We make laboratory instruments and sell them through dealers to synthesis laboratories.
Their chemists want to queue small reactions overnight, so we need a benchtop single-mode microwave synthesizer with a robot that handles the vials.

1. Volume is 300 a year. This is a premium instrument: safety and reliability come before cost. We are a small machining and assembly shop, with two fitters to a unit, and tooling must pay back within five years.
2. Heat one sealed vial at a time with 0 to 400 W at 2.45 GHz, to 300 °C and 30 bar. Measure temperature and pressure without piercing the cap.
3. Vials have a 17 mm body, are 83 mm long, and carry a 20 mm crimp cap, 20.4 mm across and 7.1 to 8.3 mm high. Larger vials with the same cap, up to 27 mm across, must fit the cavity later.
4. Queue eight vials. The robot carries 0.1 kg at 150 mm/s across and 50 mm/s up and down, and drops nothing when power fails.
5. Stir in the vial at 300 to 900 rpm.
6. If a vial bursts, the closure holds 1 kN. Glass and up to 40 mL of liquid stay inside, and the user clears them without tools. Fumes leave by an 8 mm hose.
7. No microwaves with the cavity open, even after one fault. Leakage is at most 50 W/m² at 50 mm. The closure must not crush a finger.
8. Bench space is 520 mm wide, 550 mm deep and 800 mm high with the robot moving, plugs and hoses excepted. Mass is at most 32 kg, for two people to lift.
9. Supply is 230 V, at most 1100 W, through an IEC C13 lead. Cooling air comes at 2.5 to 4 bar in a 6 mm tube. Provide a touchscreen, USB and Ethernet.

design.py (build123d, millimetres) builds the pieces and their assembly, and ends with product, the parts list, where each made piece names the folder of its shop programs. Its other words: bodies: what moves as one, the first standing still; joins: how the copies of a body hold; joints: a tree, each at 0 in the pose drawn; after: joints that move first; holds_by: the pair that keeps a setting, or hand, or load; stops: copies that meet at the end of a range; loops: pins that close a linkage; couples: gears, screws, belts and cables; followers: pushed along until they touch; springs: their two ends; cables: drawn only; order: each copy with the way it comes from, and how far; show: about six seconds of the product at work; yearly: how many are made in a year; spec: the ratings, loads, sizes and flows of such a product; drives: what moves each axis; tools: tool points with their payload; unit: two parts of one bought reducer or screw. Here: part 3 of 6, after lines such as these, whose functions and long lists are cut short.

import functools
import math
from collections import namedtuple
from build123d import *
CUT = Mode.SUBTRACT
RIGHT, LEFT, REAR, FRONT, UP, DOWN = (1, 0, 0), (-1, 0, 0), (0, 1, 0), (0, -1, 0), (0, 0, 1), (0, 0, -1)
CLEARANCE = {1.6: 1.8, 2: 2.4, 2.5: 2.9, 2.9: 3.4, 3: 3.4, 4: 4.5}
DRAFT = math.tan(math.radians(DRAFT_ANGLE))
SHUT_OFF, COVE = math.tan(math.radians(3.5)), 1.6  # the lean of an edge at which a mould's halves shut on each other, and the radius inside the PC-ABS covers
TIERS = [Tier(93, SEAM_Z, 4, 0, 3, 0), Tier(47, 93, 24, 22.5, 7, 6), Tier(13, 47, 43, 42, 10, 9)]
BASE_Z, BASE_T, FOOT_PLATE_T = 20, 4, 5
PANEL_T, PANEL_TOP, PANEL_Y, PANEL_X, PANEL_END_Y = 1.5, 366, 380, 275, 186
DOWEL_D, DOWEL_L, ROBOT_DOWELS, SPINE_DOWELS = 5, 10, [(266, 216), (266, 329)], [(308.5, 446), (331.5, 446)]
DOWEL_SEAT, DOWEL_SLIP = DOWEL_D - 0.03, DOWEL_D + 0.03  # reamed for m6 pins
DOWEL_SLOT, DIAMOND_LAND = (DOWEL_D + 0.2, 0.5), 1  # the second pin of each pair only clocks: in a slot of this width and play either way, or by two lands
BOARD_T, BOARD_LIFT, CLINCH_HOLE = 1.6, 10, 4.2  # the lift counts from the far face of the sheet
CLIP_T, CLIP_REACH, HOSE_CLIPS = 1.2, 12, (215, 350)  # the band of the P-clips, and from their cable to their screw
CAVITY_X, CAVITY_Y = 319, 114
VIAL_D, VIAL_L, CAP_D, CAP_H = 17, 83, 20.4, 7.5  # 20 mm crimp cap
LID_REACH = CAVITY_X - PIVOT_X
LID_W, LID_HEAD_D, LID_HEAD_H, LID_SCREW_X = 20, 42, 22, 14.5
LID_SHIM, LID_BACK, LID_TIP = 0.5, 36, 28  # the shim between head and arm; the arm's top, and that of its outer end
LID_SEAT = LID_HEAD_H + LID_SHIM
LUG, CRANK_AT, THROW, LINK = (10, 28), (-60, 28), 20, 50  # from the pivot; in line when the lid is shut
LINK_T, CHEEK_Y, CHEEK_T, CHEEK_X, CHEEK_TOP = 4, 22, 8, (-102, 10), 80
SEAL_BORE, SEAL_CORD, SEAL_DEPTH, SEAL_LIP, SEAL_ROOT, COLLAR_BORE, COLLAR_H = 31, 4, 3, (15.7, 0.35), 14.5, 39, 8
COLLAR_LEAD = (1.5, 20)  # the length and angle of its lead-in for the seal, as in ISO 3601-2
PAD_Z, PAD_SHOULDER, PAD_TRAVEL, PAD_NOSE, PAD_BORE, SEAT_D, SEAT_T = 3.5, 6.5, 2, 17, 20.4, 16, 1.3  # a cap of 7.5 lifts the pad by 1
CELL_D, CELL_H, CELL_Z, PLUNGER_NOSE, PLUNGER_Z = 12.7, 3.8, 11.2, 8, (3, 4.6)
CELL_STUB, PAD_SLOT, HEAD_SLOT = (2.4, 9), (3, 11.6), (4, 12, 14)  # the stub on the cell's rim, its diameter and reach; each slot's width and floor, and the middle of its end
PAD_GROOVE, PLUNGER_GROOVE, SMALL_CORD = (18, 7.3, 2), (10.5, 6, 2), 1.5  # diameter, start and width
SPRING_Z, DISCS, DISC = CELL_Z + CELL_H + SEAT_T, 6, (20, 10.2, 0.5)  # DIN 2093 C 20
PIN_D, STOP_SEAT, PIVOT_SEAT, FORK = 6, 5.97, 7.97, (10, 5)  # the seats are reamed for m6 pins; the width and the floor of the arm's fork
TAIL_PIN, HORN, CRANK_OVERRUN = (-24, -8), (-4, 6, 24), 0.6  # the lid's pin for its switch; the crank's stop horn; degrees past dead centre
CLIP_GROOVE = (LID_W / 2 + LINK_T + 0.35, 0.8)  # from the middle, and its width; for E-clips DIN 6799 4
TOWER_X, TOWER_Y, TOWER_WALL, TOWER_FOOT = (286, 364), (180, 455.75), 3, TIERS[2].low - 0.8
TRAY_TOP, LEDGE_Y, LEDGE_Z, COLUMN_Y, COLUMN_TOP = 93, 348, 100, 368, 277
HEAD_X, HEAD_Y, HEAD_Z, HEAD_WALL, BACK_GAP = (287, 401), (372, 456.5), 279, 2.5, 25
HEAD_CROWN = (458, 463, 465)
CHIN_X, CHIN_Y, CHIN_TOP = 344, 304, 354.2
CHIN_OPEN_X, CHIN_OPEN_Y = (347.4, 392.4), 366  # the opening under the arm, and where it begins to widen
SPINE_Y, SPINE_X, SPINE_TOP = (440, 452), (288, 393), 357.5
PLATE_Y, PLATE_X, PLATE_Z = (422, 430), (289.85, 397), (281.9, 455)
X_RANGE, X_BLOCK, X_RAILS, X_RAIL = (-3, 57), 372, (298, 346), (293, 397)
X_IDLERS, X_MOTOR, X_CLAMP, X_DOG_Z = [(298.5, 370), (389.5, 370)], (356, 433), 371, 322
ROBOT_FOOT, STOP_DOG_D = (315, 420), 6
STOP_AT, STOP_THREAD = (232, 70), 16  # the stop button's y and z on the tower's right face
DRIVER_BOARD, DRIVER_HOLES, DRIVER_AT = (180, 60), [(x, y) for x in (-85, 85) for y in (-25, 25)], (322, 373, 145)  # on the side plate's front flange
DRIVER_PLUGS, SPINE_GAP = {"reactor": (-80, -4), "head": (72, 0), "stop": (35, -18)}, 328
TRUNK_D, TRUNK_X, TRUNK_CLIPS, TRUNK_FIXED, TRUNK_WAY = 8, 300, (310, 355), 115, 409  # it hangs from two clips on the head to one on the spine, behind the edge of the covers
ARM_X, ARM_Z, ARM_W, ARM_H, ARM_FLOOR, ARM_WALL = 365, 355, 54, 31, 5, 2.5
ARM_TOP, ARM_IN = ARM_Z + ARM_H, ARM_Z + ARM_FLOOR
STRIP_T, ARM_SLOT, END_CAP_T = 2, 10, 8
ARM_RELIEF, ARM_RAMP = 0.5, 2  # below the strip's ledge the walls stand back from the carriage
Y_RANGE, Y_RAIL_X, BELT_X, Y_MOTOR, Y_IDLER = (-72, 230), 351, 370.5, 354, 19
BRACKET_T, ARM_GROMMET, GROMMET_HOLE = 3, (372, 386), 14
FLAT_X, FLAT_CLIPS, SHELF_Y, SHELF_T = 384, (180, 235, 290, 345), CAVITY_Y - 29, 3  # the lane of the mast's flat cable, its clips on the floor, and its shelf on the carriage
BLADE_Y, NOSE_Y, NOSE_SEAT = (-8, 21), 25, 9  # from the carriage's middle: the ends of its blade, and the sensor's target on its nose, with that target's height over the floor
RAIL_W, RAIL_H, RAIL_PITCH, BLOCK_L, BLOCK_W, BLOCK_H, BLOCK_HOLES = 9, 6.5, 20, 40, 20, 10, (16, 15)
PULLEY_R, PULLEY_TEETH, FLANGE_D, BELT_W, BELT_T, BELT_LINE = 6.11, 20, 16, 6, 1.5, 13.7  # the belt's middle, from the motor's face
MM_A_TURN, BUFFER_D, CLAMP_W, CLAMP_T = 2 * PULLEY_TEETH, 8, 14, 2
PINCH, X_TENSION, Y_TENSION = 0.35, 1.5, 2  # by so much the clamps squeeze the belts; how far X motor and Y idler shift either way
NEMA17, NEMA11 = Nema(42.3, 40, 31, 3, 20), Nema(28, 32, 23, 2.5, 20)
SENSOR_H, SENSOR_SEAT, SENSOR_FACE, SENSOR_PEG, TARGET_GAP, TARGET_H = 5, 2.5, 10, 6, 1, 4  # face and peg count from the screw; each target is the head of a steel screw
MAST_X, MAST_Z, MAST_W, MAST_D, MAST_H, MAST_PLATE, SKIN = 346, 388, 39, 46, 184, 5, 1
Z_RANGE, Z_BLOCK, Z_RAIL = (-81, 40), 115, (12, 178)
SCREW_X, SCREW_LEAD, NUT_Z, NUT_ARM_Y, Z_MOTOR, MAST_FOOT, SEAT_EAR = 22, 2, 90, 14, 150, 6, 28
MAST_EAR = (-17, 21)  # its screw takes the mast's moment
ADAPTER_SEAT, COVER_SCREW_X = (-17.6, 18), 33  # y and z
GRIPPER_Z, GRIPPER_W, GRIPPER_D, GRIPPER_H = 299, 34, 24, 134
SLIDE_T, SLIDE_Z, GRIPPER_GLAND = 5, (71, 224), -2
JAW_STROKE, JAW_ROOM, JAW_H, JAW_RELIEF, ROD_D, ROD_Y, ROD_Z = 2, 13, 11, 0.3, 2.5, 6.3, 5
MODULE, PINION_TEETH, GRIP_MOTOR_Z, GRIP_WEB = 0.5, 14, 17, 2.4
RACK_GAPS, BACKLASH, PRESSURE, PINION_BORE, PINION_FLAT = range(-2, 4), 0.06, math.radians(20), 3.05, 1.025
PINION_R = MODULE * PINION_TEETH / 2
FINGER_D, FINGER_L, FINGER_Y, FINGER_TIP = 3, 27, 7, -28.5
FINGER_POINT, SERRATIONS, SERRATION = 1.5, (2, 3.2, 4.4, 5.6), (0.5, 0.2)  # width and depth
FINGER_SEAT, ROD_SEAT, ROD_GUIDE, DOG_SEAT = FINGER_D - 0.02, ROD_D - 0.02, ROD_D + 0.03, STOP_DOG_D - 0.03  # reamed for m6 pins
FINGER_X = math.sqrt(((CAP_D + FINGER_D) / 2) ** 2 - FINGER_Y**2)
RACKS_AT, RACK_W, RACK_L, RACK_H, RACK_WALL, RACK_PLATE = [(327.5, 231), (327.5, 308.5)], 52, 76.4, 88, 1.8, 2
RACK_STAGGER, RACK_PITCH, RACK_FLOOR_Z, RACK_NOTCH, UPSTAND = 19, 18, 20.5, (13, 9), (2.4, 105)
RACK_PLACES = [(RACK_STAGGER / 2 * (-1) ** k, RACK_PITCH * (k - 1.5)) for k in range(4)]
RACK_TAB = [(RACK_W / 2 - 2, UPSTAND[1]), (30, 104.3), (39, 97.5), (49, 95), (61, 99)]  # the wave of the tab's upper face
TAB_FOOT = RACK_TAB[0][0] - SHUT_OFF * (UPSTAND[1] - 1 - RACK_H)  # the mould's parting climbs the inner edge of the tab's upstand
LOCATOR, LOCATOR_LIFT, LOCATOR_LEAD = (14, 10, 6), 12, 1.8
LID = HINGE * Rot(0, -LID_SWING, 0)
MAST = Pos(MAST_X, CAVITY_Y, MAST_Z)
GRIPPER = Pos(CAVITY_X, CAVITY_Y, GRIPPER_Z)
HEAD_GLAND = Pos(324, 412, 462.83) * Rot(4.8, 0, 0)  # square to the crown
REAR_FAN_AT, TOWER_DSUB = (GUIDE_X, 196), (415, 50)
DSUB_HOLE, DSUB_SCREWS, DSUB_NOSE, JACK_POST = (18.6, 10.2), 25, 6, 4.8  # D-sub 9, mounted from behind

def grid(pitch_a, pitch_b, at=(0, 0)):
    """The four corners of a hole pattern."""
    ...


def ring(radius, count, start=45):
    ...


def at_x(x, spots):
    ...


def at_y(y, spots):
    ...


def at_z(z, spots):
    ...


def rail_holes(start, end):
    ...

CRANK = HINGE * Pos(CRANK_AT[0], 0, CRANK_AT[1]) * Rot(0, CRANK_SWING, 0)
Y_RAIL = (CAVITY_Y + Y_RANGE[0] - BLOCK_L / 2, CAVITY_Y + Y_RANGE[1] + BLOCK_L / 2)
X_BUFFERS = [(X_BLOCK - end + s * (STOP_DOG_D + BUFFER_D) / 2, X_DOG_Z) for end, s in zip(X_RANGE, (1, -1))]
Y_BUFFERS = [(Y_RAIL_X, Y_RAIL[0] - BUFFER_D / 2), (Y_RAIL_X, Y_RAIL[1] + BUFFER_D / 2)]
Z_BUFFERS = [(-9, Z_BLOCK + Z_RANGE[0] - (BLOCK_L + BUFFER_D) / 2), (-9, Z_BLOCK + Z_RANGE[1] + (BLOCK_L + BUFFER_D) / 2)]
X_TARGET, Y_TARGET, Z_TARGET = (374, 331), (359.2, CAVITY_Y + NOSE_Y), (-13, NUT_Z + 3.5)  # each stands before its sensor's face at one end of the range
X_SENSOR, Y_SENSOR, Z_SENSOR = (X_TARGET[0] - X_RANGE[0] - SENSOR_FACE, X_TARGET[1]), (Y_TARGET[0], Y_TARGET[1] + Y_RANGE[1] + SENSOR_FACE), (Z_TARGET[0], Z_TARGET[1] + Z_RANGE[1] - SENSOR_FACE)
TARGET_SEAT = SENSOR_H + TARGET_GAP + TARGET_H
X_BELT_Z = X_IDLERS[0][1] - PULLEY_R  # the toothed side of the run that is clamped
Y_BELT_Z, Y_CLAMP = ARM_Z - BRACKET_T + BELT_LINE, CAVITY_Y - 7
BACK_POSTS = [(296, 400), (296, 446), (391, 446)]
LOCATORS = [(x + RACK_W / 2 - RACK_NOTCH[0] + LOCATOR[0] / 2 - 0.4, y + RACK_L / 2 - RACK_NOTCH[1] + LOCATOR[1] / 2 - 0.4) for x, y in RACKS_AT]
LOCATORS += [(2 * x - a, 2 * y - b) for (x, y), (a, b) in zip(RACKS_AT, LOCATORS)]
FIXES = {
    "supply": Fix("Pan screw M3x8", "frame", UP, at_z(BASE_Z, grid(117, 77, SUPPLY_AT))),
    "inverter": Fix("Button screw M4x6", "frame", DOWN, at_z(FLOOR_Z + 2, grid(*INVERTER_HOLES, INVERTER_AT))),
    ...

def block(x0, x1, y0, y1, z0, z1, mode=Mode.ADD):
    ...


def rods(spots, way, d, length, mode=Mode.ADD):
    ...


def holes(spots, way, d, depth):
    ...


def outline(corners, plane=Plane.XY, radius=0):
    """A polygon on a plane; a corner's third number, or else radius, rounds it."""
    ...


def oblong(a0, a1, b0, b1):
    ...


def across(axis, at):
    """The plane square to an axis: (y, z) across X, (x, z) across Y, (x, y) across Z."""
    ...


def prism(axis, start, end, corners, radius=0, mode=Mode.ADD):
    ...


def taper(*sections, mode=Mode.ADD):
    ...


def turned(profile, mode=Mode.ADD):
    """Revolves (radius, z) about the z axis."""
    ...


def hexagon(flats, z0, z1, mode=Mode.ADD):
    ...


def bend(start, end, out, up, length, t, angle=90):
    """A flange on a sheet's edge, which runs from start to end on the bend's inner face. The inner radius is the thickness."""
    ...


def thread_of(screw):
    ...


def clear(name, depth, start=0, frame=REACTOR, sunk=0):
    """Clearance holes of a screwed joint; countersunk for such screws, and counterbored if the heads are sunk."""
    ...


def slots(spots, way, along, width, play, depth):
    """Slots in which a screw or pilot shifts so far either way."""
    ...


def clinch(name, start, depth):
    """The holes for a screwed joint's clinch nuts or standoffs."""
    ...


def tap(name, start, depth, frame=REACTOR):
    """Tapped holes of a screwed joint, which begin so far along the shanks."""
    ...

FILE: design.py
def lid_arm_blank():
    """It is deep over the head, so that a burst doesn't bend it off the seal. Its tail carries the pin that presses the "down" switch."""
    step, end, neck = LID_REACH + 8.5, LID_REACH + LID_HEAD_D / 2 - 2, LID_REACH - LID_HEAD_D / 2 - 0.5
    with BuildPart() as arm:
        prism("Y", -LID_W / 2, LID_W / 2, [(-6.5, -9, 8), (9, -9, 6), (14, 1, 4), (neck, 1, 1), (neck - 4, LID_SEAT, 3), (end, LID_SEAT), (end, LID_TIP, 1), (step, LID_TIP, 2.6), (step, LID_BACK, 2),
                                          (LUG[0] - 6, LID_BACK, 5), (-10, 3.5, 5), (-32, -4, 5), (-28, -16, 5)])
        holes([(0, -LID_W / 2, 0)], REAR, PIVOT_SEAT, LID_W)
        holes([(LUG[0], -LID_W / 2, LUG[1])], REAR, PIN_D, LID_W)
        holes(at_y(-LID_W / 2, [TAIL_PIN]), REAR, STOP_SEAT, LID_W)
        clear("lid head", LID_BACK - LID_SEAT, frame=LID)
        clear("lid tip", LID_TIP - LID_SEAT, frame=LID)
    return arm.part


def make_lid_arm():
    with BuildPart() as arm:
        add(lid_arm_blank())
        block(-LID_REACH, LID_REACH, -FORK[0] / 2, FORK[0] / 2, -LID_W, FORK[1], CUT)  # between the two knuckles
    return arm.part


def make_lid_shim():
    """It takes up the play and the tolerances of the linkage. It is cut from 0.3 to 0.8, and chosen so that the locked lid stands 0.1 over the mouth."""
    with BuildPart() as shim:
        prism("Z", 0, LID_SHIM, oblong(-LID_SCREW_X - 4, LID_SCREW_X + 4, -LID_W / 2, LID_W / 2), 2)
        holes(at_z(0, ring(LID_SCREW_X, 2, 0)), UP, CLEARANCE[3], LID_SHIM)
    return shim.part


def make_lid_head():
    """It centres the cap. With its collar it makes the seal's groove, whose two lips keep the ring in when the lid opens; the mouth squeezes it by 0.9."""
    r, bore, fit, (lip, lip_t), ceiling = LID_HEAD_D / 2, PAD_BORE / 2, COLLAR_BORE / 2 + 0.02, SEAL_LIP, PAD_Z + PAD_TRAVEL
    with BuildPart() as head:
        turned([(12, 0), (lip, 0), (lip, lip_t), (SEAL_ROOT, lip_t), (SEAL_ROOT, SEAL_DEPTH), (fit - 0.3, SEAL_DEPTH), (fit, SEAL_DEPTH + 0.3), (fit, COLLAR_H), (r, COLLAR_H), (r, LID_HEAD_H - 3), (r - 3, LID_HEAD_H),
                (bore + 0.4, LID_HEAD_H), (bore, LID_HEAD_H - 1), (bore, PAD_SHOULDER), (PAD_NOSE / 2 + 0.1, PAD_SHOULDER), (PAD_NOSE / 2 + 0.1, ceiling), (10.6, ceiling), (10.6, 1.4)])
        width, floor, end = HEAD_SLOT  # the force cell's lead rises here, beside the arm
        add(slots([(0, end / 2, floor)], UP, REAR, width, end / 2, LID_HEAD_H), mode=CUT)
        holes(at_z(LID_HEAD_H, ring(LID_SCREW_X, 2, 0)), DOWN, 3, 10)
    return head.part


def make_seal_collar():
    """It backs the seal against the pressure of a burst vial, and has the groove's outer lip. It is pressed on over the greased seal, lead-in first; its edges are rounded by tumbling."""
    r, bore, (lip, lip_t), (lead, angle) = LID_HEAD_D / 2, COLLAR_BORE / 2, SEAL_LIP, COLLAR_LEAD
    edge, mouth = bore - (lip - SEAL_BORE / 2), bore + lead * math.tan(math.radians(angle))
    with BuildPart() as collar:
        turned([(edge, 0), (r - 0.4, 0), (r, 0.4), (r, COLLAR_H), (mouth, COLLAR_H), (bore, COLLAR_H - lead), (bore, lip_t), (edge, lip_t)])
    return collar.part


def grooved(r, groove):
    root, start, width = groove
    return [(r, start), (root / 2, start), (root / 2, start + width), (r, start + width)]


def make_cap_pad():
    """Disc springs press it on the cap's rim with 200 to 260 N, for caps 7.1 to 8.3 high. Plunger and force cell ride in it, so the rim's force passes them by."""
    r, nose, bore, hole, top = PAD_BORE / 2 - 0.04, PAD_NOSE / 2, CELL_D / 2 + 0.1, PLUNGER_NOSE / 2 + 0.1, CELL_Z + CELL_H
    with BuildPart() as pad:
        turned([(hole, PAD_Z), (nose - 0.3, PAD_Z), (nose, PAD_Z + 0.3), (nose, PAD_SHOULDER), (r, PAD_SHOULDER), *grooved(r, PAD_GROOVE), (r, SPRING_Z), (SEAT_D / 2, SPRING_Z), (SEAT_D / 2, top),
                (bore + 0.4, top), (bore + 0.4, CELL_Z), (bore, CELL_Z - 1), (bore, PAD_Z + 1), (hole, PAD_Z + 1)])  # the O-ring passes the slot unsqueezed
        block(-PAD_SLOT[0] / 2, PAD_SLOT[0] / 2, 0, PAD_BORE, PAD_SLOT[1], SPRING_Z, CUT)  # the cell's stub drops in here
    return pad.part


def make_spring_seat():
    """It is pressed into the pad, and backs the force cell. Its hub guides the disc springs, and meets the shim before they are flat."""
    low, hub, r = CELL_Z + CELL_H, DISC[1] / 2 - 0.1, SEAT_D / 2 + 0.02
    with BuildPart() as seat:
        turned([(0, low), (r - 0.3, low), (r, low + 0.3), (r, SPRING_Z), (hub, SPRING_Z), (hub, LID_HEAD_H - PAD_TRAVEL), (0, LID_HEAD_H - PAD_TRAVEL)])
    return seat.part


def make_lid_plunger():
    """Its nose passes the cap's window and lies on the septum alone; its O-ring keeps vapour from the force cell."""
    r, (tip, low) = CELL_D / 2, PLUNGER_Z
    with BuildPart() as plunger:
        turned([(0, tip), (PLUNGER_NOSE / 2 - 0.3, tip), (PLUNGER_NOSE / 2, tip + 0.3), (PLUNGER_NOSE / 2, low), (r, low), *grooved(r, PLUNGER_GROOVE), (r, CELL_Z), (0, CELL_Z)])
    return plunger.part


def make_crank():
    """Its horn meets a stop pin just past dead centre."""
    back, front, top = HORN
    with BuildPart() as crank:
        prism("Y", -LID_W / 2, LID_W / 2, [(-9, -8, 5), (THROW + 7, -8, 7), (THROW + 7, 8, 7), (front, 8, 5.5), (front, top, 3), (back, top, 1), (back, 10, 5.5), (-9, 5, 3)])
        holes([(0, -LID_W / 2, 0)], REAR, 8, LID_W)
        holes([(THROW, -LID_W / 2, 0)], REAR, PIN_D, LID_W)
        tap("crank", -1, 7, CRANK)
    return crank.part


def make_lid_link():
    with BuildPart() as link:
        with BuildSketch():
            SlotCenterToCenter(LINK, 13)
        extrude(amount=LINK_T / 2, both=True)
        holes(at_z(-LINK_T / 2, [(-LINK / 2, 0), (LINK / 2, 0)]), UP, 6, LINK_T)
    return link.part


def make_link_pin():
    """It runs in MoS2 grease, in the links, the crank and the lid's arm."""
    (groove, width), end, r = CLIP_GROOVE, CHEEK_Y - 1, PIN_D / 2 - 0.02
    half = [(r, groove), (2, groove), (2, groove + width), (r, groove + width), (r, end - 0.4), (r - 0.4, end), (0, end)]
    with BuildPart() as pin:
        turned([(x, -z) for x, z in half[::-1]] + half)
    return pin.part


# ---------------------------------------------------------------- tower and racks


def tower_body(inset=0, past=0):
    """The tray with its column; with inset, what lies so far within. It is open to the left and below, and is drawn a little uphill, so its top is level.
    Its rear wall runs straight up inside, where the spine lies against it."""
    def section(x, lower):
        d = DRAFT * (x - TOWER_X[0])
        front, rear, column = TOWER_Y[0] + inset + d, TOWER_Y[1] - inset - d, COLUMN_Y + inset + d
        if lower:
            return outline(oblong(front + 3, rear, TOWER_FOOT - 5 * past + 2 * d, 60), across("X", x))
        low, ledge, r = TIERS[2].high + inset + 2 * d, LEDGE_Y + inset + d, 2
        return outline([(front, low, r * bool(inset)), (rear, low, r * bool(inset)), (rear, COLUMN_TOP - inset, r * (not inset)), (column, COLUMN_TOP - inset, r), (column, LEDGE_Z - inset, 2 + inset), (ledge, LEDGE_Z - inset, r), (ledge, TRAY_TOP - inset, 1 + inset), (front, TRAY_TOP - inset, r)], across("X", x))
    with BuildPart() as body:
        for lower in (False, True):
            with BuildPart() as tier:
                taper(section(TOWER_X[0] - past, lower), section(TOWER_X[1] - 6 * lower - inset, lower))
                if inset:
                    edges = tier.faces().sort_by(Axis.X)[-1].edges()
                    fillet(edges.filter_by(Axis.Z) if lower else edges, COVE)
    return body.part


def tower_way():
    """The spine and the head's cable pass here. It widens to the left on all sides, as the mould's core does that forms it."""
    end = TOWER_X[1] - TOWER_WALL
    with BuildPart() as way:
        taper(*[outline(oblong(TRUNK_WAY + 1 - s, TOWER_Y[1] + 1 + s, COLUMN_TOP - TOWER_WALL - s, COLUMN_TOP + 1 + s), across("X", x))
                for x, s in ((TOWER_X[0] - 1, (SHUT_OFF + DRAFT) * (end - TOWER_X[0] + 1)), (end, 0))])
    return way.part


def tower_moulding():
    with BuildPart() as cover:
        add(tower_body())
        add(tower_body(TOWER_WALL, 1), mode=CUT)
        add(tower_way(), mode=CUT)
    return cover.part


def make_tower_cover():
    with BuildPart() as cover:
        add(tower_moulding())
        clear("tower cover", TOWER_WALL)
        holes([(TOWER_X[1], *STOP_AT)], LEFT, STOP_THREAD + 0.2, TOWER_WALL)
        clear("locators", TOWER_WALL, LOCATOR_LIFT + LOCATOR[2] - 3.2)
    return cover.part


def make_robot_foot_plate():
    t, low = FOOT_PLATE_T, BASE_Z - FOOT_PLATE_T
    with BuildPart() as plate:
        prism("Z", low, BASE_Z, [(236, 240), (258, 240), (258, 208), (288, 208), (288, 189), (353, 189), (353, 451.5), (288, 451.5), (288, 337), (236, 337)], 3)
        holes(at_z(low, ROBOT_DOWELS + SPINE_DOWELS), UP, DOWEL_SEAT, t)
        holes([(*ROBOT_FOOT, low)], UP, 6, t)
        holes(at_z(low, LOCATORS), UP, 3, t)
        clear("robot", t)
        clear("spine", t)
        tap("side plate foot", 2, t)
    return plate.part

def make_spine():
    left, right = SPINE_X
    with BuildPart() as spine:
        prism("Y", *SPINE_Y, [(left, BASE_Z), (353, BASE_Z), (353, 281, 8), (right, 285), (right, SPINE_TOP), (358, SPINE_TOP), (358, 322, 8), (312, COLUMN_TOP - 4, 8), (left, COLUMN_TOP - 4)])
        holes([(X_BLOCK, SPINE_Y[0], X_DOG_Z)], REAR, DOG_SEAT, 12)
        clear("x blocks", 7, sunk=5)
        holes(at_z(BASE_Z, SPINE_DOWELS), UP, DOWEL_SLIP, 7)
        tap("x target", 0, 12)
        tap("spine", FOOT_PLATE_T, 13)
        tap("side plate", 2, 12)
        tap("x clamp", X_BELT_Z - PINCH + CLAMP_T - SPINE_TOP, 9.7)
        tap("tower cover", 0, 17)
        tap("trunk foot", 2 * CLIP_T, 12)
    return spine.part


def make_tower_side_plate():
    """Its front flange carries the driver board, out of the way of the swinging trunk."""
    t, x = 2, SPINE_X[0]
    front, low, top = DRIVER_AT[1] + 2 * t, BASE_Z + 2 * t, COLUMN_TOP - 4
    with BuildPart() as plate:
        prism("X", x - t, x, oblong(front, SPINE_Y[1], low, top))
        bend((x, front, low), (x, front, top), FRONT, RIGHT, 63, t)
        bend((x, 404, low), (x, 437, low), DOWN, RIGHT, 20, t)
        with Locations(Location(across("X", x)) * Pos(TOWER_DSUB)):
            Box(*DSUB_HOLE, 4 * t, mode=CUT)
        holes(at_x(x, [(TOWER_DSUB[0] + s * DSUB_SCREWS / 2, TOWER_DSUB[1]) for s in (-1, 1)]), LEFT, 3.2, t)
        for name in ("side plate", "side plate foot"):
            clear(name, t)
        clinch("driver board", BOARD_T + BOARD_LIFT - t, t)
    return plate.part


def rack_plan(z, inset):
    """The rack's plan, notched for the locators at two corners."""
    s = inset + DRAFT * max(RACK_H - z, 0)
    x, y, r = RACK_W / 2 - s, RACK_L / 2 - s, 0.8 if inset else 2
    half = [(x, -y, r), (x, y - RACK_NOTCH[1], r), (x - RACK_NOTCH[0], y - RACK_NOTCH[1], 2 if inset else 0.3), (x - RACK_NOTCH[0], y, r)]
    return outline(half + [(-a, -b, r) for a, b, r in half], across("Z", z))


def rack_body():
    """The rack's outside, with the hollow under its floor."""
    with BuildPart() as body:
        taper(rack_plan(0, 0), rack_plan(RACK_H, 0))
        taper(rack_plan(0, RACK_WALL), rack_plan(RACK_FLOOR_Z, RACK_WALL + 2 * DRAFT * RACK_FLOOR_Z), mode=CUT)
    return body.part


def make_rack():
    with BuildPart() as rack:
        add(rack_body())
        taper(rack_plan(RACK_FLOOR_Z + RACK_PLATE, RACK_WALL), rack_plan(RACK_H, RACK_WALL), mode=CUT)
        holes(at_z(RACK_FLOOR_Z, RACK_PLACES), UP, 6, RACK_PLATE)  # the vials' seats
    return rack.part


def make_rack_top():
    x, y, (t, top), notch = RACK_W / 2, RACK_L / 2, UPSTAND, RACK_NOTCH[1]
    with BuildPart() as plate:
        extrude(rack_plan(RACK_H, 0), amount=RACK_PLATE, dir=UP)
        taper(outline(oblong(-x, t - x, notch + 2 - y, y - 3), across("Z", RACK_H + RACK_PLATE)), outline(oblong(0.3 - x, 2 - x, notch + 3 - y, y - 4), across("Z", top)))
        taper(outline(oblong(TAB_FOOT, x, -y, y - notch), across("Z", RACK_H)), outline(oblong(x - 2, x + 0.3, -y - 0.2, y - notch + 0.2), across("Z", top - 1)))
        with BuildSketch(across("Y", y + 0.2)):  # the tab
            with BuildLine():
                upper = Spline(*RACK_TAB)
                lower = Spline(*[(a, b - RACK_PLATE) for a, b in RACK_TAB])
                Line(upper @ 0, lower @ 0)
                Line(upper @ 1, lower @ 1)
            make_face()
        extrude(amount=2 * y + 0.4)
        for s in (-1, 1):  # tongues that locate it for welding
            block(s * (x - RACK_WALL - 1.3), s * (x - RACK_WALL - 0.1), s * (RACK_WALL + 0.9 - y), s * (y - notch - RACK_WALL - 0.9), RACK_H - 2, RACK_H)
        holes(at_z(RACK_H, RACK_PLACES), UP, VIAL_D + 0.4, RACK_PLATE)
    return plate.part


def locator_plan():
    return outline(oblong(-LOCATOR[0] / 2, LOCATOR[0] / 2, -LOCATOR[1] / 2, LOCATOR[1] / 2), radius=LOCATOR_LEAD + 0.2)


def make_rack_locator():
    """Its bevel leads the rack in."""
    with BuildPart() as locator:
        extrude(locator_plan(), amount=LOCATOR[2], dir=UP)
        chamfer(locator.faces().sort_by(Axis.Z)[-1].edges(), LOCATOR_LEAD)
        holes([(0, 0, 0)], UP, 3.4, LOCATOR[2])
        holes([(0, 0, LOCATOR[2])], DOWN, 6, 3.2)
    return locator.part


def make_locator_foot():
    """It guides the rack from the tray up, so that a pushed rack can't wedge."""
    with BuildPart() as foot:
        extrude(locator_plan(), amount=LOCATOR_LIFT, dir=UP)
        holes([(0, 0, 0)], UP, 3.2, LOCATOR_LIFT)
    return foot.part


# ---------------------------------------------------------------- head and arm


def head_section(y, inset):
    s = inset + DRAFT * (HEAD_Y[1] - y)
    return outline(oblong(HEAD_X[0] + s, HEAD_X[1] - s, HEAD_Z + s, HEAD_CROWN[2] + 10), across("Y", y), COVE + 0.2 if inset else 2)


def head_body(inset=0, past=0):
    """The head with the chin that hides the Y motor; with inset, what lies so far within. It is open to the rear."""
    def round_chin(y):
        s = inset + DRAFT * (HEAD_Y[0] - y)
        return outline([(250, 250), (CHIN_X + s, 250), (CHIN_X + s, CHIN_TOP - s), (420, CHIN_TOP - s), (420, 490), (250, 490)], across("Y", y))
    front, rear = HEAD_Y[0] + inset, HEAD_Y[1] + past
    with BuildSketch(across("X", HEAD_X[0] - 5)) as sky:
        with BuildLine():
            crown = ThreePointArc(*[(y, z - inset) for y, z in zip((HEAD_Y[0] - 1, sum(HEAD_Y) / 2, HEAD_Y[1] + 2), HEAD_CROWN)])
            Polyline(crown @ 1, (HEAD_Y[1] + 2, 480), (HEAD_Y[0] - 1, 480), crown @ 0)
        make_face()
    with BuildPart() as body:
        taper(head_section(rear, inset), head_section(CHIN_Y + inset, inset))
        extrude(sky.sketch, amount=130, dir=RIGHT, mode=CUT)
        taper(round_chin(front), round_chin(CHIN_Y - 1), mode=CUT)
        edges = body.faces().filter_by(GeomType.CYLINDER).sort_by(Axis.Z)[-1].edges().filter_by(lambda e: e.center().Y < rear - 1)
        if inset:  # all round the front walls of head and chin, but for the step between them
            walls = body.faces().filter_by(Axis.Y).sort_by(Axis.Y)[:2]
            step = lambda e: CHIN_X < e.center().X < HEAD_X[1] - 2 * inset and e.center().Z < CHIN_TOP and e.center().Y > front - 1
            edges += [e for e in walls.edges() if not step(e)]
        fillet(set(edges), COVE if inset else 1.5)
        if not inset:
            fillet(body.edges().sort_by_distance((CHIN_X, front, (HEAD_Z + CHIN_TOP) / 2))[0], HEAD_WALL / 2)  # at the chin's root, on the hood's side
    return body.part


def head_ways():
    """Trunk, spine and the arm's root pass here. Each way widens to the rear on all sides, as the mould's core does that forms it."""
    rear, floor = HEAD_Y[1] + 1, HEAD_Z - 1
    trunk, spine = SHUT_OFF * (rear - TRUNK_WAY), SHUT_OFF * (rear - 431)
    with BuildPart() as ways:
        prism("Z", floor - trunk - 1, HEAD_Z + 5, [(TRUNK_X - 7.4, TRUNK_WAY, 3), (TRUNK_X + 7.4, TRUNK_WAY, 3), (TRUNK_X + 7.4 + trunk, rear), (TRUNK_X - 7.4 - trunk, rear)])
        prism("X", HEAD_X[0], HEAD_X[1], [(TRUNK_WAY - 1, floor), (rear, floor - trunk), (rear, floor - 10), (TRUNK_WAY - 1, floor - 10)], mode=CUT)
        taper(*[outline(oblong(HEAD_X[0] - 1 - s, HEAD_X[1] - 5 + s, floor - s, SPINE_GAP + s), across("Y", y)) for y, s in ((431, 0), (rear, spine))])
        taper(*[outline(oblong(CHIN_OPEN_X[0] - s, CHIN_OPEN_X[1] + s, CHIN_TOP - 5, CHIN_TOP + 1 + s), across("Y", CHIN_OPEN_Y + run)) for run, s in ((0, 0), (10, 10 * SHUT_OFF))])
    return ways.part


def head_moulding():
    half = ARM_W / 2 + 1.25
    with BuildPart() as cover:
        add(head_body())
        add(head_body(HEAD_WALL, 1), mode=CUT)
        prism("Y", HEAD_Y[0], HEAD_Y[0] + 8, oblong(ARM_X - half, ARM_X + half, CHIN_TOP - HEAD_WALL - 0.5, ARM_TOP + 1.2), mode=CUT)  # the arm's window
        block(*CHIN_OPEN_X, CHIN_Y + HEAD_WALL, CHIN_OPEN_Y, CHIN_TOP - 5, CHIN_TOP + 1, CUT)  # the chin is open under the arm
        prism("Y", CHIN_Y - 1, CHIN_Y + HEAD_WALL + 1, oblong(BELT_X - 4, BELT_X + 4, CHIN_TOP - 1.6, CHIN_TOP + 1), mode=CUT)  # it passes the idler's screw
        add(head_ways(), mode=CUT)
    return cover.part


def make_head_cover():
    with BuildPart() as cover:
        add(head_moulding())
        with Locations(HEAD_GLAND):
            Cylinder(6.1, 8, mode=CUT)
        clear("head side", HEAD_WALL)
        clear("head floor", HEAD_WALL)
    return cover.part


def make_head_back_plate():
    y, gap = PLATE_Y[1] + BACK_GAP, HEAD_WALL + 0.4
    with BuildPart() as plate:
        prism("Y", y, y + PANEL_T, oblong(HEAD_X[0] + gap, HEAD_X[1] - gap, HEAD_Z + gap, HEAD_CROWN[2] - gap - 0.2), 2)
        clear("head back", PANEL_T)
    return plate.part


def make_x_plate():
    y0, y1 = PLATE_Y
    with BuildPart() as plate:
        prism("Y", y0, y1, oblong(*PLATE_X, *PLATE_Z), 2)
        add(slots(at_y(y0, [X_MOTOR]), REAR, UP, 22.1, X_TENSION, y1 - y0), mode=CUT)  # NEMA 17 pilot; the motor is drawn up to tension the belt
        holes([(335, y0, X_SENSOR[1])], REAR, 6.5, y1 - y0)
        holes(at_y(y0, X_BUFFERS + BACK_POSTS), REAR, 3, y1 - y0)
        holes(at_y(y0, [(X_SENSOR[0] + SENSOR_PEG, X_SENSOR[1])]), REAR, 2.2, y1 - y0)
        add(slots(FIXES["x motor"].spots, FRONT, UP, CLEARANCE[3], X_TENSION, y1 - y0), mode=CUT)
        clear("root block", 3.6, sunk=4.4)
        for name, start in (("x rails", 3), ("x idlers", 11), ("x sensor", SENSOR_SEAT), ("junction", 2), ("trunk clips", 2 * CLIP_T), ("bracket", BRACKET_T)):
            tap(name, start, y1 - y0)
        for name in ("head side", "head floor"):
            tap(name, HEAD_WALL, 9)
    return plate.part


def make_belt_anvil():
    edge = PLATE_Y[0] + BELT_LINE + BELT_W / 2 + 0.5
    with BuildPart() as anvil:
        prism("X", X_CLAMP - CLAMP_W / 2, X_CLAMP + CLAMP_W / 2, [(edge - 7, SPINE_TOP), (edge + 9, SPINE_TOP), (edge + 9, X_BELT_Z - PINCH), (edge, X_BELT_Z - PINCH), (edge, X_BELT_Z - BELT_T), (edge - 7, X_BELT_Z - BELT_T)])
        clear("x clamp", X_BELT_Z - PINCH - SPINE_TOP, CLAMP_T)
    return anvil.part


def make_belt_clamp():
    """It pinches one run of the belt; its origin lies over the belt's middle."""
    with BuildPart() as clamp:
        prism("Z", 0, CLAMP_T, oblong(-CLAMP_W / 2, CLAMP_W / 2, -BELT_W / 2, 11.5), 1)
        holes(at_z(0, [(-3.5, 7.5), (3.5, 7.5)]), UP, 3.4, CLAMP_T)
    return clamp.part


def make_arm_bracket():
    t, x0, x1, y = BRACKET_T, 348, 391.8, PLATE_Y[0] - 2 * BRACKET_T
    with BuildPart() as bracket:
        prism("Z", ARM_Z - t, ARM_Z, [(x0, 312, 3), (x1, 312, 3), (x1, y), (x0, y)])
        bend((x0, y, ARM_Z - t), (x1, y, ARM_Z - t), REAR, DOWN, 43, t)
        holes([(BELT_X, Y_MOTOR, ARM_Z)], DOWN, 22.3, t)
        holes(at_z(ARM_Z, [ARM_GROMMET]), DOWN, GROMMET_HOLE, t)
        for name in ("bracket", "y motor", "arm", "arm root"):
            clear(name, t)
    return bracket.part


def arm_section():
    outer, inner, lip = ARM_W / 2, ARM_W / 2 - ARM_WALL, ARM_W / 2 - ARM_WALL / 2
    ledge, relief = ARM_H - STRIP_T, inner + ARM_RELIEF
    half = [(outer, 0), (outer, ARM_H), (lip, ARM_H), (lip, ledge), (inner, ledge), (inner, ledge - ARM_RAMP), (relief, ledge - 2 * ARM_RAMP), (relief, ARM_FLOOR + ARM_RAMP), (inner, ARM_FLOOR)]
    return half + [(-x, z) for x, z in half[::-1]]


def make_arm():
    with BuildPart() as arm:
        prism("Y", 0, PLATE_Y[0], [(ARM_X + x, ARM_Z + z) for x, z in arm_section()])
        holes([(BELT_X, Y_MOTOR, ARM_Z)], UP, 18, ARM_FLOOR)  # the pulley stands through here
        holes(at_z(ARM_Z, [ARM_GROMMET]), UP, GROMMET_HOLE, ARM_FLOOR)
        holes([(Y_SENSOR[0], Y_SENSOR[1] - SENSOR_PEG, ARM_Z)], UP, 2.2, ARM_FLOOR)
        holes(at_z(ARM_Z, Y_BUFFERS), UP, 3, ARM_FLOOR)
        add(slots(FIXES["y idler"].spots, UP, REAR, CLEARANCE[3], Y_TENSION, ARM_FLOOR), mode=CUT)  # the idler is drawn forward to tension the belt
        clear("end cap", ARM_FLOOR)
        clear("arm root", ARM_FLOOR, BRACKET_T)
        for name, start in (("y rail", 3), ("y rail root", 3), ("y sensor", SENSOR_SEAT), ("arm adapter", BOARD_T), ("arm", BRACKET_T)):
            tap(name, start, ARM_FLOOR)
    return arm.part


def make_arm_strip():
    half = ARM_W / 2 - ARM_WALL / 2 - 0.4
    with BuildPart() as strip:
        block(ARM_X - half, ARM_X + half, 0.2, 412, ARM_TOP - STRIP_T, ARM_TOP)
        prism("Z", ARM_TOP - STRIP_T, ARM_TOP, oblong(BELT_X - ARM_SLOT / 2, BELT_X + ARM_SLOT / 2, Y_RAIL[0] - 3, Y_RAIL[1] + 3), 2, CUT)
        clear("strip", STRIP_T)
    return strip.part


def make_end_cap():
    with BuildPart() as cap:
        prism("Y", -END_CAP_T, 0, oblong(ARM_X - ARM_W / 2 - 0.7, ARM_X + ARM_W / 2 + 0.7, ARM_Z - 0.7, ARM_TOP + 0.7), 1.5)
        prism("Y", 0, 13.5, oblong(ARM_X - ARM_W / 2 + ARM_WALL + 0.4, 361.3, ARM_IN, ARM_TOP - STRIP_T), 1)  # its tongue
        tap("end cap", ARM_FLOOR, 10)
        tap("strip", STRIP_T, 9)
    return cap.part


def make_root_block():
    half = ARM_W / 2 - ARM_WALL - 0.4
    with BuildPart() as root:
        block(ARM_X - half, ARM_X + half, 395, PLATE_Y[0], ARM_IN, ARM_TOP - STRIP_T)
        tap("arm root", BRACKET_T + ARM_FLOOR, 12)
        tap("root block", 3.6, 12)
        tap("strip", STRIP_T, 9)
    return root.part


def make_y_carriage():
    """It rides on the guide's block, holds the belt, and reaches through the arm's slot with its blade."""
    low, y0, y1, run = ARM_IN + BLOCK_H, CAVITY_Y - 17, CAVITY_Y + 17, BELT_X + PULLEY_R
    edge, blade = Y_RAIL_X + BLOCK_W / 2 + 1, [CAVITY_Y + y for y in BLADE_Y]
    with BuildPart() as carriage:
        block(Y_RAIL_X - BLOCK_W / 2 - 0.3, edge, y0, y1, low, low + 3)
        block(edge, run + BELT_T - PINCH, y0, blade[1], low + 2.6, low + 11)
        block(Y_RAIL_X - 4, edge, CAVITY_Y - 4.5, CAVITY_Y + 4.5, low, low + 11)
        prism("Z", low + 11, ARM_TOP, oblong(BELT_X - 4, BELT_X + 4, *blade), 2)
        block(BELT_X - 3, run, Y_CLAMP - CLAMP_W / 2, Y_CLAMP + CLAMP_W / 2, Y_BELT_Z - BELT_W / 2, low + 2.6)
        block(run, run + BELT_T - PINCH, Y_CLAMP - CLAMP_W / 2, Y_CLAMP + CLAMP_W / 2, Y_BELT_Z + BELT_W / 2 + 0.5, low + 2.6)
        prism("Z", low + 11 - SHELF_T, low + 11, [(BELT_X + 5, SHELF_Y), (FLAT_X + 4.6, SHELF_Y), (FLAT_X + 4.6, blade[0]), (BELT_X + 5, blade[0])])  # the flat cable is clipped and folded on this shelf
        block(Y_TARGET[0] - 4, edge, y1 - 3, Y_TARGET[1] + 4, low, low + 11)  # the nose, whose screw passes between rail and belt
        roots = [(Y_TARGET[0] - 4, y1, low + 1.5), (edge, blade[1], low + 7)]
        fillet([carriage.edges().filter_by(Axis.Z).sort_by_distance(root)[0] for root in roots], 2.1)  # for a 4 mm cutter
        rods([(*Y_TARGET, ARM_IN + NOSE_SEAT)], UP, 5.5, 2)
        tap("y target", 0, low + 11 - ARM_IN - NOSE_SEAT)
        clear("y carriage", 3)
        tap("y clamp", CLAMP_T, 9)
        tap("mast foot", MAST_FOOT - 4 + MAST_Z - ARM_TOP, 8)
    return carriage.part


# ---------------------------------------------------------------- mast and gripper


def mast_section(notch):
    """What fills the mast behind its plate; the leads rise through the notch."""
    x, half = BELT_X - MAST_X, MAST_D / 2 - SKIN
    return [(MAST_PLATE, -half), (x - 7, -half), (x - 7, notch - half, 4.2), (x + 7, notch - half, 4.2), (x + 7, -half), (MAST_W - SKIN, -half, 1.5), (MAST_W - SKIN, half, 1.5), (MAST_PLATE, half)]


def make_mast_foot():
    x, half = BELT_X - MAST_X, MAST_D / 2 - SKIN
    with BuildPart() as foot:
        prism("Z", 0, MAST_FOOT, mast_section(half + ADAPTER_SEAT[0]))
        prism("Z", ARM_TOP - MAST_Z, 0, oblong(x - 4, x + 4, *BLADE_Y), 2)
        block(x - 2.8, x + 5.3, ADAPTER_SEAT[0], ADAPTER_SEAT[0] + 4.8, MAST_FOOT, MAST_EAR[1] + 4)  # the ear for the flat cable's adapter
        tap("mast adapter", BOARD_T, 4.8, MAST)
        block(MAST_PLATE, MAST_PLATE + SENSOR_H, -half, 2 * MAST_EAR[0] + half, MAST_FOOT, MAST_EAR[1] + 4)
        clear("mast foot", 4, frame=MAST, sunk=4)
        tap("mast plate", MAST_PLATE, 8, MAST)
        tap("mast cover", SKIN, 7, MAST)
    return foot.part


def make_mast_plate():
    half = MAST_D / 2 - SKIN - 0.2
    with BuildPart() as plate:
        prism("X", 0, MAST_PLATE, oblong(-half, half, 0, MAST_H - SKIN - 0.3), 1)
        prism("X", 0, MAST_PLATE, oblong(NUT_ARM_Y - 3.5, NUT_ARM_Y + 3.5, NUT_Z + Z_RANGE[0] - 2, NUT_Z + 14 + Z_RANGE[1] + 2), 2, CUT)  # the nut's arm passes here
        holes(at_x(0, Z_BUFFERS), RIGHT, 3, MAST_PLATE)
        holes(at_x(0, [(Z_SENSOR[0], Z_SENSOR[1] + SENSOR_PEG)]), RIGHT, 2.2, MAST_PLATE)
        for name in ("mast plate", "z motor seat", "z motor ears"):
            clear(name, MAST_PLATE, frame=MAST)
        tap("z rail", 3, MAST_PLATE, MAST)
        tap("z sensor", SENSOR_SEAT, MAST_PLATE, MAST)
    return plate.part


def make_z_motor_seat():
    half = MAST_D / 2 - SKIN
    with BuildPart() as seat:
        prism("Z", Z_MOTOR - 5.7, Z_MOTOR, mast_section(5))
        for s in (-1, 1):
            block(MAST_PLATE, MAST_PLATE + 8, s * 14.5, s * half, Z_MOTOR, Z_MOTOR + SEAT_EAR)
        holes([(MAST_PLATE - 4, 0, Z_MOTOR)], DOWN, 10, 6)  # it clears the tip of a rail screw
        holes([(SCREW_X, 0, Z_MOTOR)], DOWN, 22.1, 6)  # NEMA 11 pilot
        clear("z motor", 3, frame=MAST, sunk=3)
        for name in ("z motor seat", "z motor ears"):
            tap(name, MAST_PLATE, 8, MAST)
        tap("mast cover", SKIN, 7, MAST)
    return seat.part


def make_nut_arm():
    near, far, x, y = NUT_ARM_Y - 3, NUT_ARM_Y + 3, MAST_PLATE + TARGET_SEAT, Z_TARGET[0] - 4
    lobe = [(x, -7, 2.6), (x, y), (x + 6, y), (x + 6, -8, 4.2)]  # for the home sensor's target
    with BuildPart() as arm:
        prism("Z", NUT_Z, NUT_Z + 7, [(-BLOCK_H, near), (SCREW_X - 12, near, 3), (SCREW_X - 12, -7, 2), *lobe, (SCREW_X + 12, -8, 3),
                                      (SCREW_X + 12, 8, 3), (SCREW_X - 2, far, 3), (-BLOCK_H, far)])
        block(-BLOCK_H, MAST_PLATE, near, far, NUT_Z + 7, NUT_Z + 14)
        holes([(SCREW_X, 0, NUT_Z)], UP, 10.2, 7)
        clear("nut", 7, frame=MAST)
        tap("nut arm", SLIDE_T, 10, MAST)
        tap("z target", 0, 6, MAST)
    return arm.part


def make_mast_cover():
    t, x, half, top = SKIN, MAST_W - SKIN, MAST_D / 2 - 2 * SKIN, MAST_H - 2 * SKIN
    with BuildPart() as cover:
        block(x, MAST_W, -half, half, 0, top)
        for s in (-1, 1):
            bend((x, s * half, 0), (x, s * half, top), (0, s, 0), LEFT, x - t, t)
        bend((x, -half + 0.5, top), (x, half - 0.5, top), UP, LEFT, x - t, t)
        clear("mast cover", t, frame=MAST)
    return cover.part


def make_slide_plate():
    x, half, wide = GRIPPER_W / 2, GRIPPER_D / 2 - SKIN - 0.2, NUT_ARM_Y + 4.5
    with BuildPart() as plate:
        prism("X", x - SLIDE_T, x, [(-half, SLIDE_Z[0]), (half, SLIDE_Z[0]), (half, 160, 5), (wide, 172, 5), (wide, SLIDE_Z[1], 2), (-12.5, SLIDE_Z[1], 2), (-12.5, 145, 5), (-half, 138, 5)])
        for name in ("slide", "z block", "nut arm"):
            clear(name, SLIDE_T, frame=GRIPPER)
    return plate.part


def make_gripper_frame():
    left, right, half = SKIN - GRIPPER_W / 2, GRIPPER_W / 2, GRIPPER_D / 2 - SKIN
    with BuildPart() as frame:
        prism("Y", -half, half, [(left, 0), (right, 0), (right, SLIDE_Z[0] - 4), (right - SLIDE_T, SLIDE_Z[0] - 4, 3), (right - SLIDE_T, GRIPPER_H), (left, GRIPPER_H)])
        chamfer(frame.edges().filter_by(Axis.Z).group_by(Axis.X)[0], 1)  # room for the cover's bends
        prism("Y", 2 - half, half, oblong(-JAW_ROOM, JAW_ROOM, -5, GRIP_MOTOR_Z - GRIP_WEB), 3, CUT)  # for the jaws
        prism("Y", 2 - half, half, [(-JAW_ROOM, GRIP_MOTOR_Z), (10, GRIP_MOTOR_Z), (10, 48), (6, 54), (6, GRIPPER_H - 9), (-JAW_ROOM, GRIPPER_H - 9)], 3, CUT)  # for the motor
        holes(at_x(left, [(-ROD_Y, ROD_Z), (ROD_Y, ROD_Z)]), RIGHT, ROD_SEAT, right - left)
        holes([(0, 0, GRIP_MOTOR_Z)], DOWN, 4.2, 3)
        holes([(GRIPPER_GLAND, 0, GRIPPER_H)], DOWN, 12, 9)  # M12 for the gland
        clear("grip motor", GRIP_WEB, frame=GRIPPER)
        tap("slide", SLIDE_T, 6, GRIPPER)
        tap("gripper front", SKIN, 8, GRIPPER)
        tap("gripper low", SKIN, 2, GRIPPER)
        tap("gripper rear", SKIN, 8, GRIPPER)
    return frame.part


def make_gripper_cover():
    t, x, half = SKIN, SKIN - GRIPPER_W / 2, GRIPPER_D / 2 - 2 * SKIN
    with BuildPart() as cover:
        block(x - t, x, -half, half, 0, GRIPPER_H)
        for s in (-1, 1):
            bend((x, s * half, 0), (x, s * half, GRIPPER_H), (0, s, 0), RIGHT, GRIPPER_W - 2 * t, t)
        for name in ("gripper front", "gripper low", "gripper rear"):
            clear(name, t, frame=GRIPPER)
    return cover.part


def jaw_blank():
    back, half, tip = JAW_STROKE - JAW_ROOM, 8.7, MODULE - PINION_R
    with BuildPart() as jaw:
        prism("Z", -0.4, JAW_H, [(back, -half), (6.6, -half), (6.6, tip), (back + 2.8, tip, 1.5), (back + 2.8, half), (back, half)])
        prism("Z", -5.4, -0.4, oblong(-14, -4.5, -10.3, 10.3), 1)
        block(-4.5, 7, -half, tip, -0.4, JAW_RELIEF - 0.4, CUT)  # the rack clears the other jaw's finger block
        holes([(back, -ROD_Y, ROD_Z)], RIGHT, ROD_GUIDE, 18)
        holes([(back, ROD_Y, ROD_Z)], RIGHT, ROD_D + 0.2, 18)  # the second rod only keeps it from turning
        holes(at_z(-5.4, [(-FINGER_X, -FINGER_Y), (-FINGER_X, FINGER_Y)]), UP, FINGER_SEAT, 4.5)
        with Locations(*at_z(-0.9, [(-FINGER_X, -FINGER_Y), (-FINGER_X, FINGER_Y)])):  # the drill's point
            Cone(FINGER_SEAT / 2, 0.05, 0.53, align=(Align.CENTER, Align.CENTER, Align.MIN), mode=CUT)
    return jaw.part


def make_jaw():
    """The left jaw, whose front half is a rack; the right one is the same, turned round."""
    tip, root = MODULE - PINION_R + 0.1, -PINION_R - 1.25 * MODULE
    with BuildPart() as jaw:
        add(jaw_blank())
        for k in RACK_GAPS:
            flank = lambda y, s: (k * math.pi * MODULE + s * (math.pi * MODULE / 4 + BACKLASH / 2 + (y + PINION_R) * math.tan(PRESSURE)), y)
            prism("Z", -0.4, JAW_H, [flank(root, -1), flank(root, 1), flank(tip, 1), flank(tip, -1)], mode=CUT)
    return jaw.part


def make_finger():
    """Its point leads it past the neighbouring caps, and its serrations bite the cap's skirt."""
    r, (width, depth) = FINGER_D / 2, SERRATION
    teeth = [corner for z in SERRATIONS for corner in grooved(r, (FINGER_D - 2 * depth, z, width))]
    with BuildPart() as finger:
        turned([(0, 0), (0.5, 0), (r, FINGER_POINT), *teeth, (r, FINGER_L - 0.5), (r - 0.15, FINGER_L), (0, FINGER_L)])
    return finger.part


def make_pinion():
    base, top, root = PINION_R * math.cos(PRESSURE), PINION_R + MODULE, PINION_R - 1.25 * MODULE
    involute = lambda r: math.tan(a := math.acos(min(base / r, 1))) - a
    half = lambda r: (math.pi * MODULE / 2 - BACKLASH) / (2 * PINION_R) + involute(PINION_R) - involute(r)
    point = lambda r, a: (r * math.cos(a), r * math.sin(a))
    radii = [root, base, PINION_R, (PINION_R + top) / 2, top]
    with BuildPart() as pinion:
        with BuildSketch():
            with BuildLine():
                for k in range(PINION_TEETH):
                    middle, step = math.pi / 2 + 2 * math.pi * k / PINION_TEETH, 2 * math.pi / PINION_TEETH
                    rising, falling = [[point(r, middle + s * half(r)) for r in radii] for s in (-1, 1)]
                    Spline(*rising)
                    Line(rising[-1], falling[-1])
                    Spline(*falling[::-1])
                    Line(falling[0], point(root, middle + step - half(root)))
            make_face()
        extrude(amount=4)
        with BuildSketch():  # for the motor's D shaft, with room for retaining compound
            Circle(PINION_BORE / 2)
            with Locations((0, PINION_FLAT + 1)):
                Rectangle(4, 2, mode=CUT)
        extrude(amount=4, mode=CUT)
    return pinion.part


# ---------------------------------------------------------------- bought parts

STANDARDS = {"Cap": "ISO4762", "Pan": "ISO7045", "Button": "ISO7380", "Countersunk": "ISO10642", "Set": "ISO4026", "Tapping": "TAPPING"}


def make_screw(name):
    kind, d, length = name.split()[0], thread_of(name), float(name.split("x")[-1])
    r, tip = d / 2, 0.12 * d
    shank = [(0, -length), (r - tip, -length), (r, tip - length)]
    if kind == "Cap":
        head, top, key = {1.6: 1.5, 2: 1.9, 2.5: 2.25, 3: 2.75, 4: 3.5}[d], d, {1.6: 1.5, 2: 1.5, 2.5: 2, 3: 2.5, 4: 3}[d]
        profile = shank + [(r, 0), (head, 0), (head, 0.9 * d), (head - 0.1 * d, d)]
    elif kind == "Button":
        top, key = 0.55 * d, {3: 2, 4: 2.5}[d]
        profile = shank + [(r, 0), (0.95 * d, 0), (0.95 * d, 0.08 * d), (0.72 * d, 0.36 * d), (0.4 * d, top)]
    elif kind == "Countersunk":
        top, key = 0, {3: 2, 4: 2.5}[d]
        profile = shank + [(r, -0.62 * d), (1.12 * d, 0)]
    elif kind == "Set":
        top, key = 0, d / 2
        profile = shank + [(r, 0)]
    else:
        top, key = 2.4, 0
        profile = ([(0, -length), (0.3, -length), (r, 2.3 - length)] if kind == "Tapping" else shank) + [(r, 0), (2.78, 0), (2.78, 1.1), (2.35, 1.9), (1.6, top)]
    with BuildPart() as screw:
        turned(profile + [(0, top)])
        if key:
            hexagon(key, top - 0.45 * d, top, CUT)
        else:
            for a, b in ((1.5, 0.35), (0.35, 1.5)):
                block(-a, a, -b, b, top - 1.4, top, CUT)
    return screw.part


def make_tube(outside, bore, length):
    """A dowel, spacer, magnet or race."""
    with BuildPart() as tube:
        rods([(0, 0, 0)], UP, outside, length)
        if bore:
            holes([(0, 0, 0)], UP, bore, length)
    return tube.part


def make_diamond_pin():
    """Its shank is round; its head is relieved to two lands, which face along y."""
    r, land, shank = DOWEL_D / 2, DIAMOND_LAND / 2, DOWEL_L - BASE_T
    with BuildPart() as pin:
        turned([(0, 0), (r - 0.3, 0), (r, 0.3), (r, DOWEL_L - 0.5), (r - 0.3, DOWEL_L), (0, DOWEL_L)])
        for s in (-1, 1):
            prism("Z", shank, DOWEL_L, [(s * land, -r), (s * DOWEL_D, -r), (s * DOWEL_D, r), (s * land, r), (s * (r - 0.6), 0)], mode=CUT)
    return pin.part


def make_nut(d, flats, height, collar=0):
    """With a collar, a lock nut."""
    with BuildPart() as nut:
        hexagon(flats, 0, height)
        if collar:
            turned([(0, height), (0.475 * flats, height), (0.475 * flats, height + collar / 2), (0.4 * flats, height + collar), (0, height + collar)])
        holes([(0, 0, 0)], UP, d, height + collar)
    return nut.part


def make_clinch_nut():
    with BuildPart() as nut:
        turned([(1.5, -0.9), (CLINCH_HOLE / 2, -0.9), (CLINCH_HOLE / 2, 0), (3.15, 0), (3.15, 1.5), (1.5, 1.5)])
    return nut.part


def make_standoff(d, length):
    with BuildPart() as standoff:
        hexagon({3: 5.5, 4: 7}[d], 0, length)
        rods([(0, 0, 0)], DOWN, d, 2 * d)
        holes([(0, 0, length)], DOWN, d, 3 * d)
    return standoff.part


def make_e_clip():
    with BuildPart() as clip:
        turned([(2, 0), (4.5, 0), (4.5, 0.7), (2, 0.7)])
        prism("Z", 0, 0.7, [(0, -1.7), (5, -1.7), (5, 1.7), (0, 1.7)], mode=CUT)
    return clip.part


def make_o_ring(inside, cord):
    with BuildPart() as seal:
        Torus((inside + cord) / 2, cord / 2)
    return seal.part


def make_foot_pad():
    with BuildPart() as pad:
        turned([(0, 0), (15, 0), (15, 4), (9, 10), (0, 10)])
    return pad.part


def make_foot_stem():
    with BuildPart() as stem:
        hexagon(10, 10, 11.6)
        rods([(0, 0, 11.6)], UP, 6, 13.4)
    return stem.part


def make_buffer():
    with BuildPart() as buffer:
        rods([(0, 0, 0)], UP, BUFFER_D, 8)
        rods([(0, 0, 0)], DOWN, 3, 4.5)
    return buffer.part

def make_stepper(size, socket=True):
    half = size.side / 2
    with BuildPart() as case:
        block(-half, half, -half, half, -size.length, 0)
        chamfer(case.edges().filter_by(Axis.Z), size.side / 10)
        for z in (-size.length / 5, -size.length * 4 / 5):  # the joints of the end caps
            block(-half, half, -half, half, z - 0.3, z + 0.3, CUT)
            block(-half + 2.5, half - 2.5, -half + 2.5, half - 2.5, z - 0.3, z + 0.3)
        rods([(0, 0, 0)], UP, 22, 2)
        block(-6, 6, -half - (5 if socket else 1), -half, 1 - size.length, 6 - size.length)  # the socket for its leads, or the grommet of flying ones
        holes([(0, 0, 2)], DOWN, 5.1, 12)
        holes(at_z(0, grid(size.holes, size.holes)), DOWN, size.thread, 4.5)
    return case.part


def make_stepper_shaft():
    with BuildPart() as shaft:
        rods([(0, 0, -9.9)], UP, 5, NEMA17.shaft + 9.9)
        block(2, 3, -3, 3, 3.5, NEMA17.shaft, CUT)
    return shaft.part


def make_lead_screw():
    with BuildPart() as screw:
        turned([(0, -9.9), (2.5, -9.9), (2.5, 3), (3, 3), (3, Z_MOTOR - 9), (0, Z_MOTOR - 9)])
    return screw.part


def make_lead_nut():
    with BuildPart() as nut:
        turned([(3.05, 0), (5, 0), (5, 7), (10.5, 7), (10.5, 10.5), (3.05, 10.5)])
        holes(at_z(7, ring(8, 2, 0)), UP, 2.5, 3.5)
    return nut.part


def rail_section(play):
    half = [(RAIL_W / 2 + play, -play), (RAIL_W / 2 + play, 2.9), (3.7 + play, 3.8), (3.7 + play, 4.4), (RAIL_W / 2 + play, 5.2), (RAIL_W / 2 + play, RAIL_H + play)]
    return half + [(-y, z) for y, z in half[::-1]]


def make_rail(ends):
    length = ends[1] - ends[0]
    with BuildPart() as rail:
        prism("X", -length / 2, length / 2, rail_section(0))
        with Locations(*[(x, 0, RAIL_H) for x in rail_holes(-length / 2, length / 2)]):
            CounterBoreHole(1.75, 3, 3.5)
    return rail.part


def make_guide_block():
    with BuildPart() as carriage:
        block(-15, 15, -BLOCK_W / 2, BLOCK_W / 2, 2, BLOCK_H)
        block(-BLOCK_L / 2, BLOCK_L / 2, 0.3 - BLOCK_W / 2, BLOCK_W / 2 - 0.3, 2, BLOCK_H - 0.4)
        prism("X", -BLOCK_L / 2, BLOCK_L / 2, rail_section(0.1), mode=CUT)
        holes(at_z(BLOCK_H, grid(*BLOCK_HOLES)), DOWN, 3, 3.5)
    return carriage.part


def toothed_wheel(z, bore):
    turned([(bore / 2, z - 4.5), (FLANGE_D / 2, z - 4.5), (FLANGE_D / 2, z - 3.5), (PULLEY_R, z - 3.5), (PULLEY_R, z + 3.5), (FLANGE_D / 2, z + 3.5), (FLANGE_D / 2, z + 4.5), (bore / 2, z + 4.5)])
    holes(at_z(z - 3.5, ring(PULLEY_R - 0.15, PULLEY_TEETH, 9)), UP, 1.2, 7)
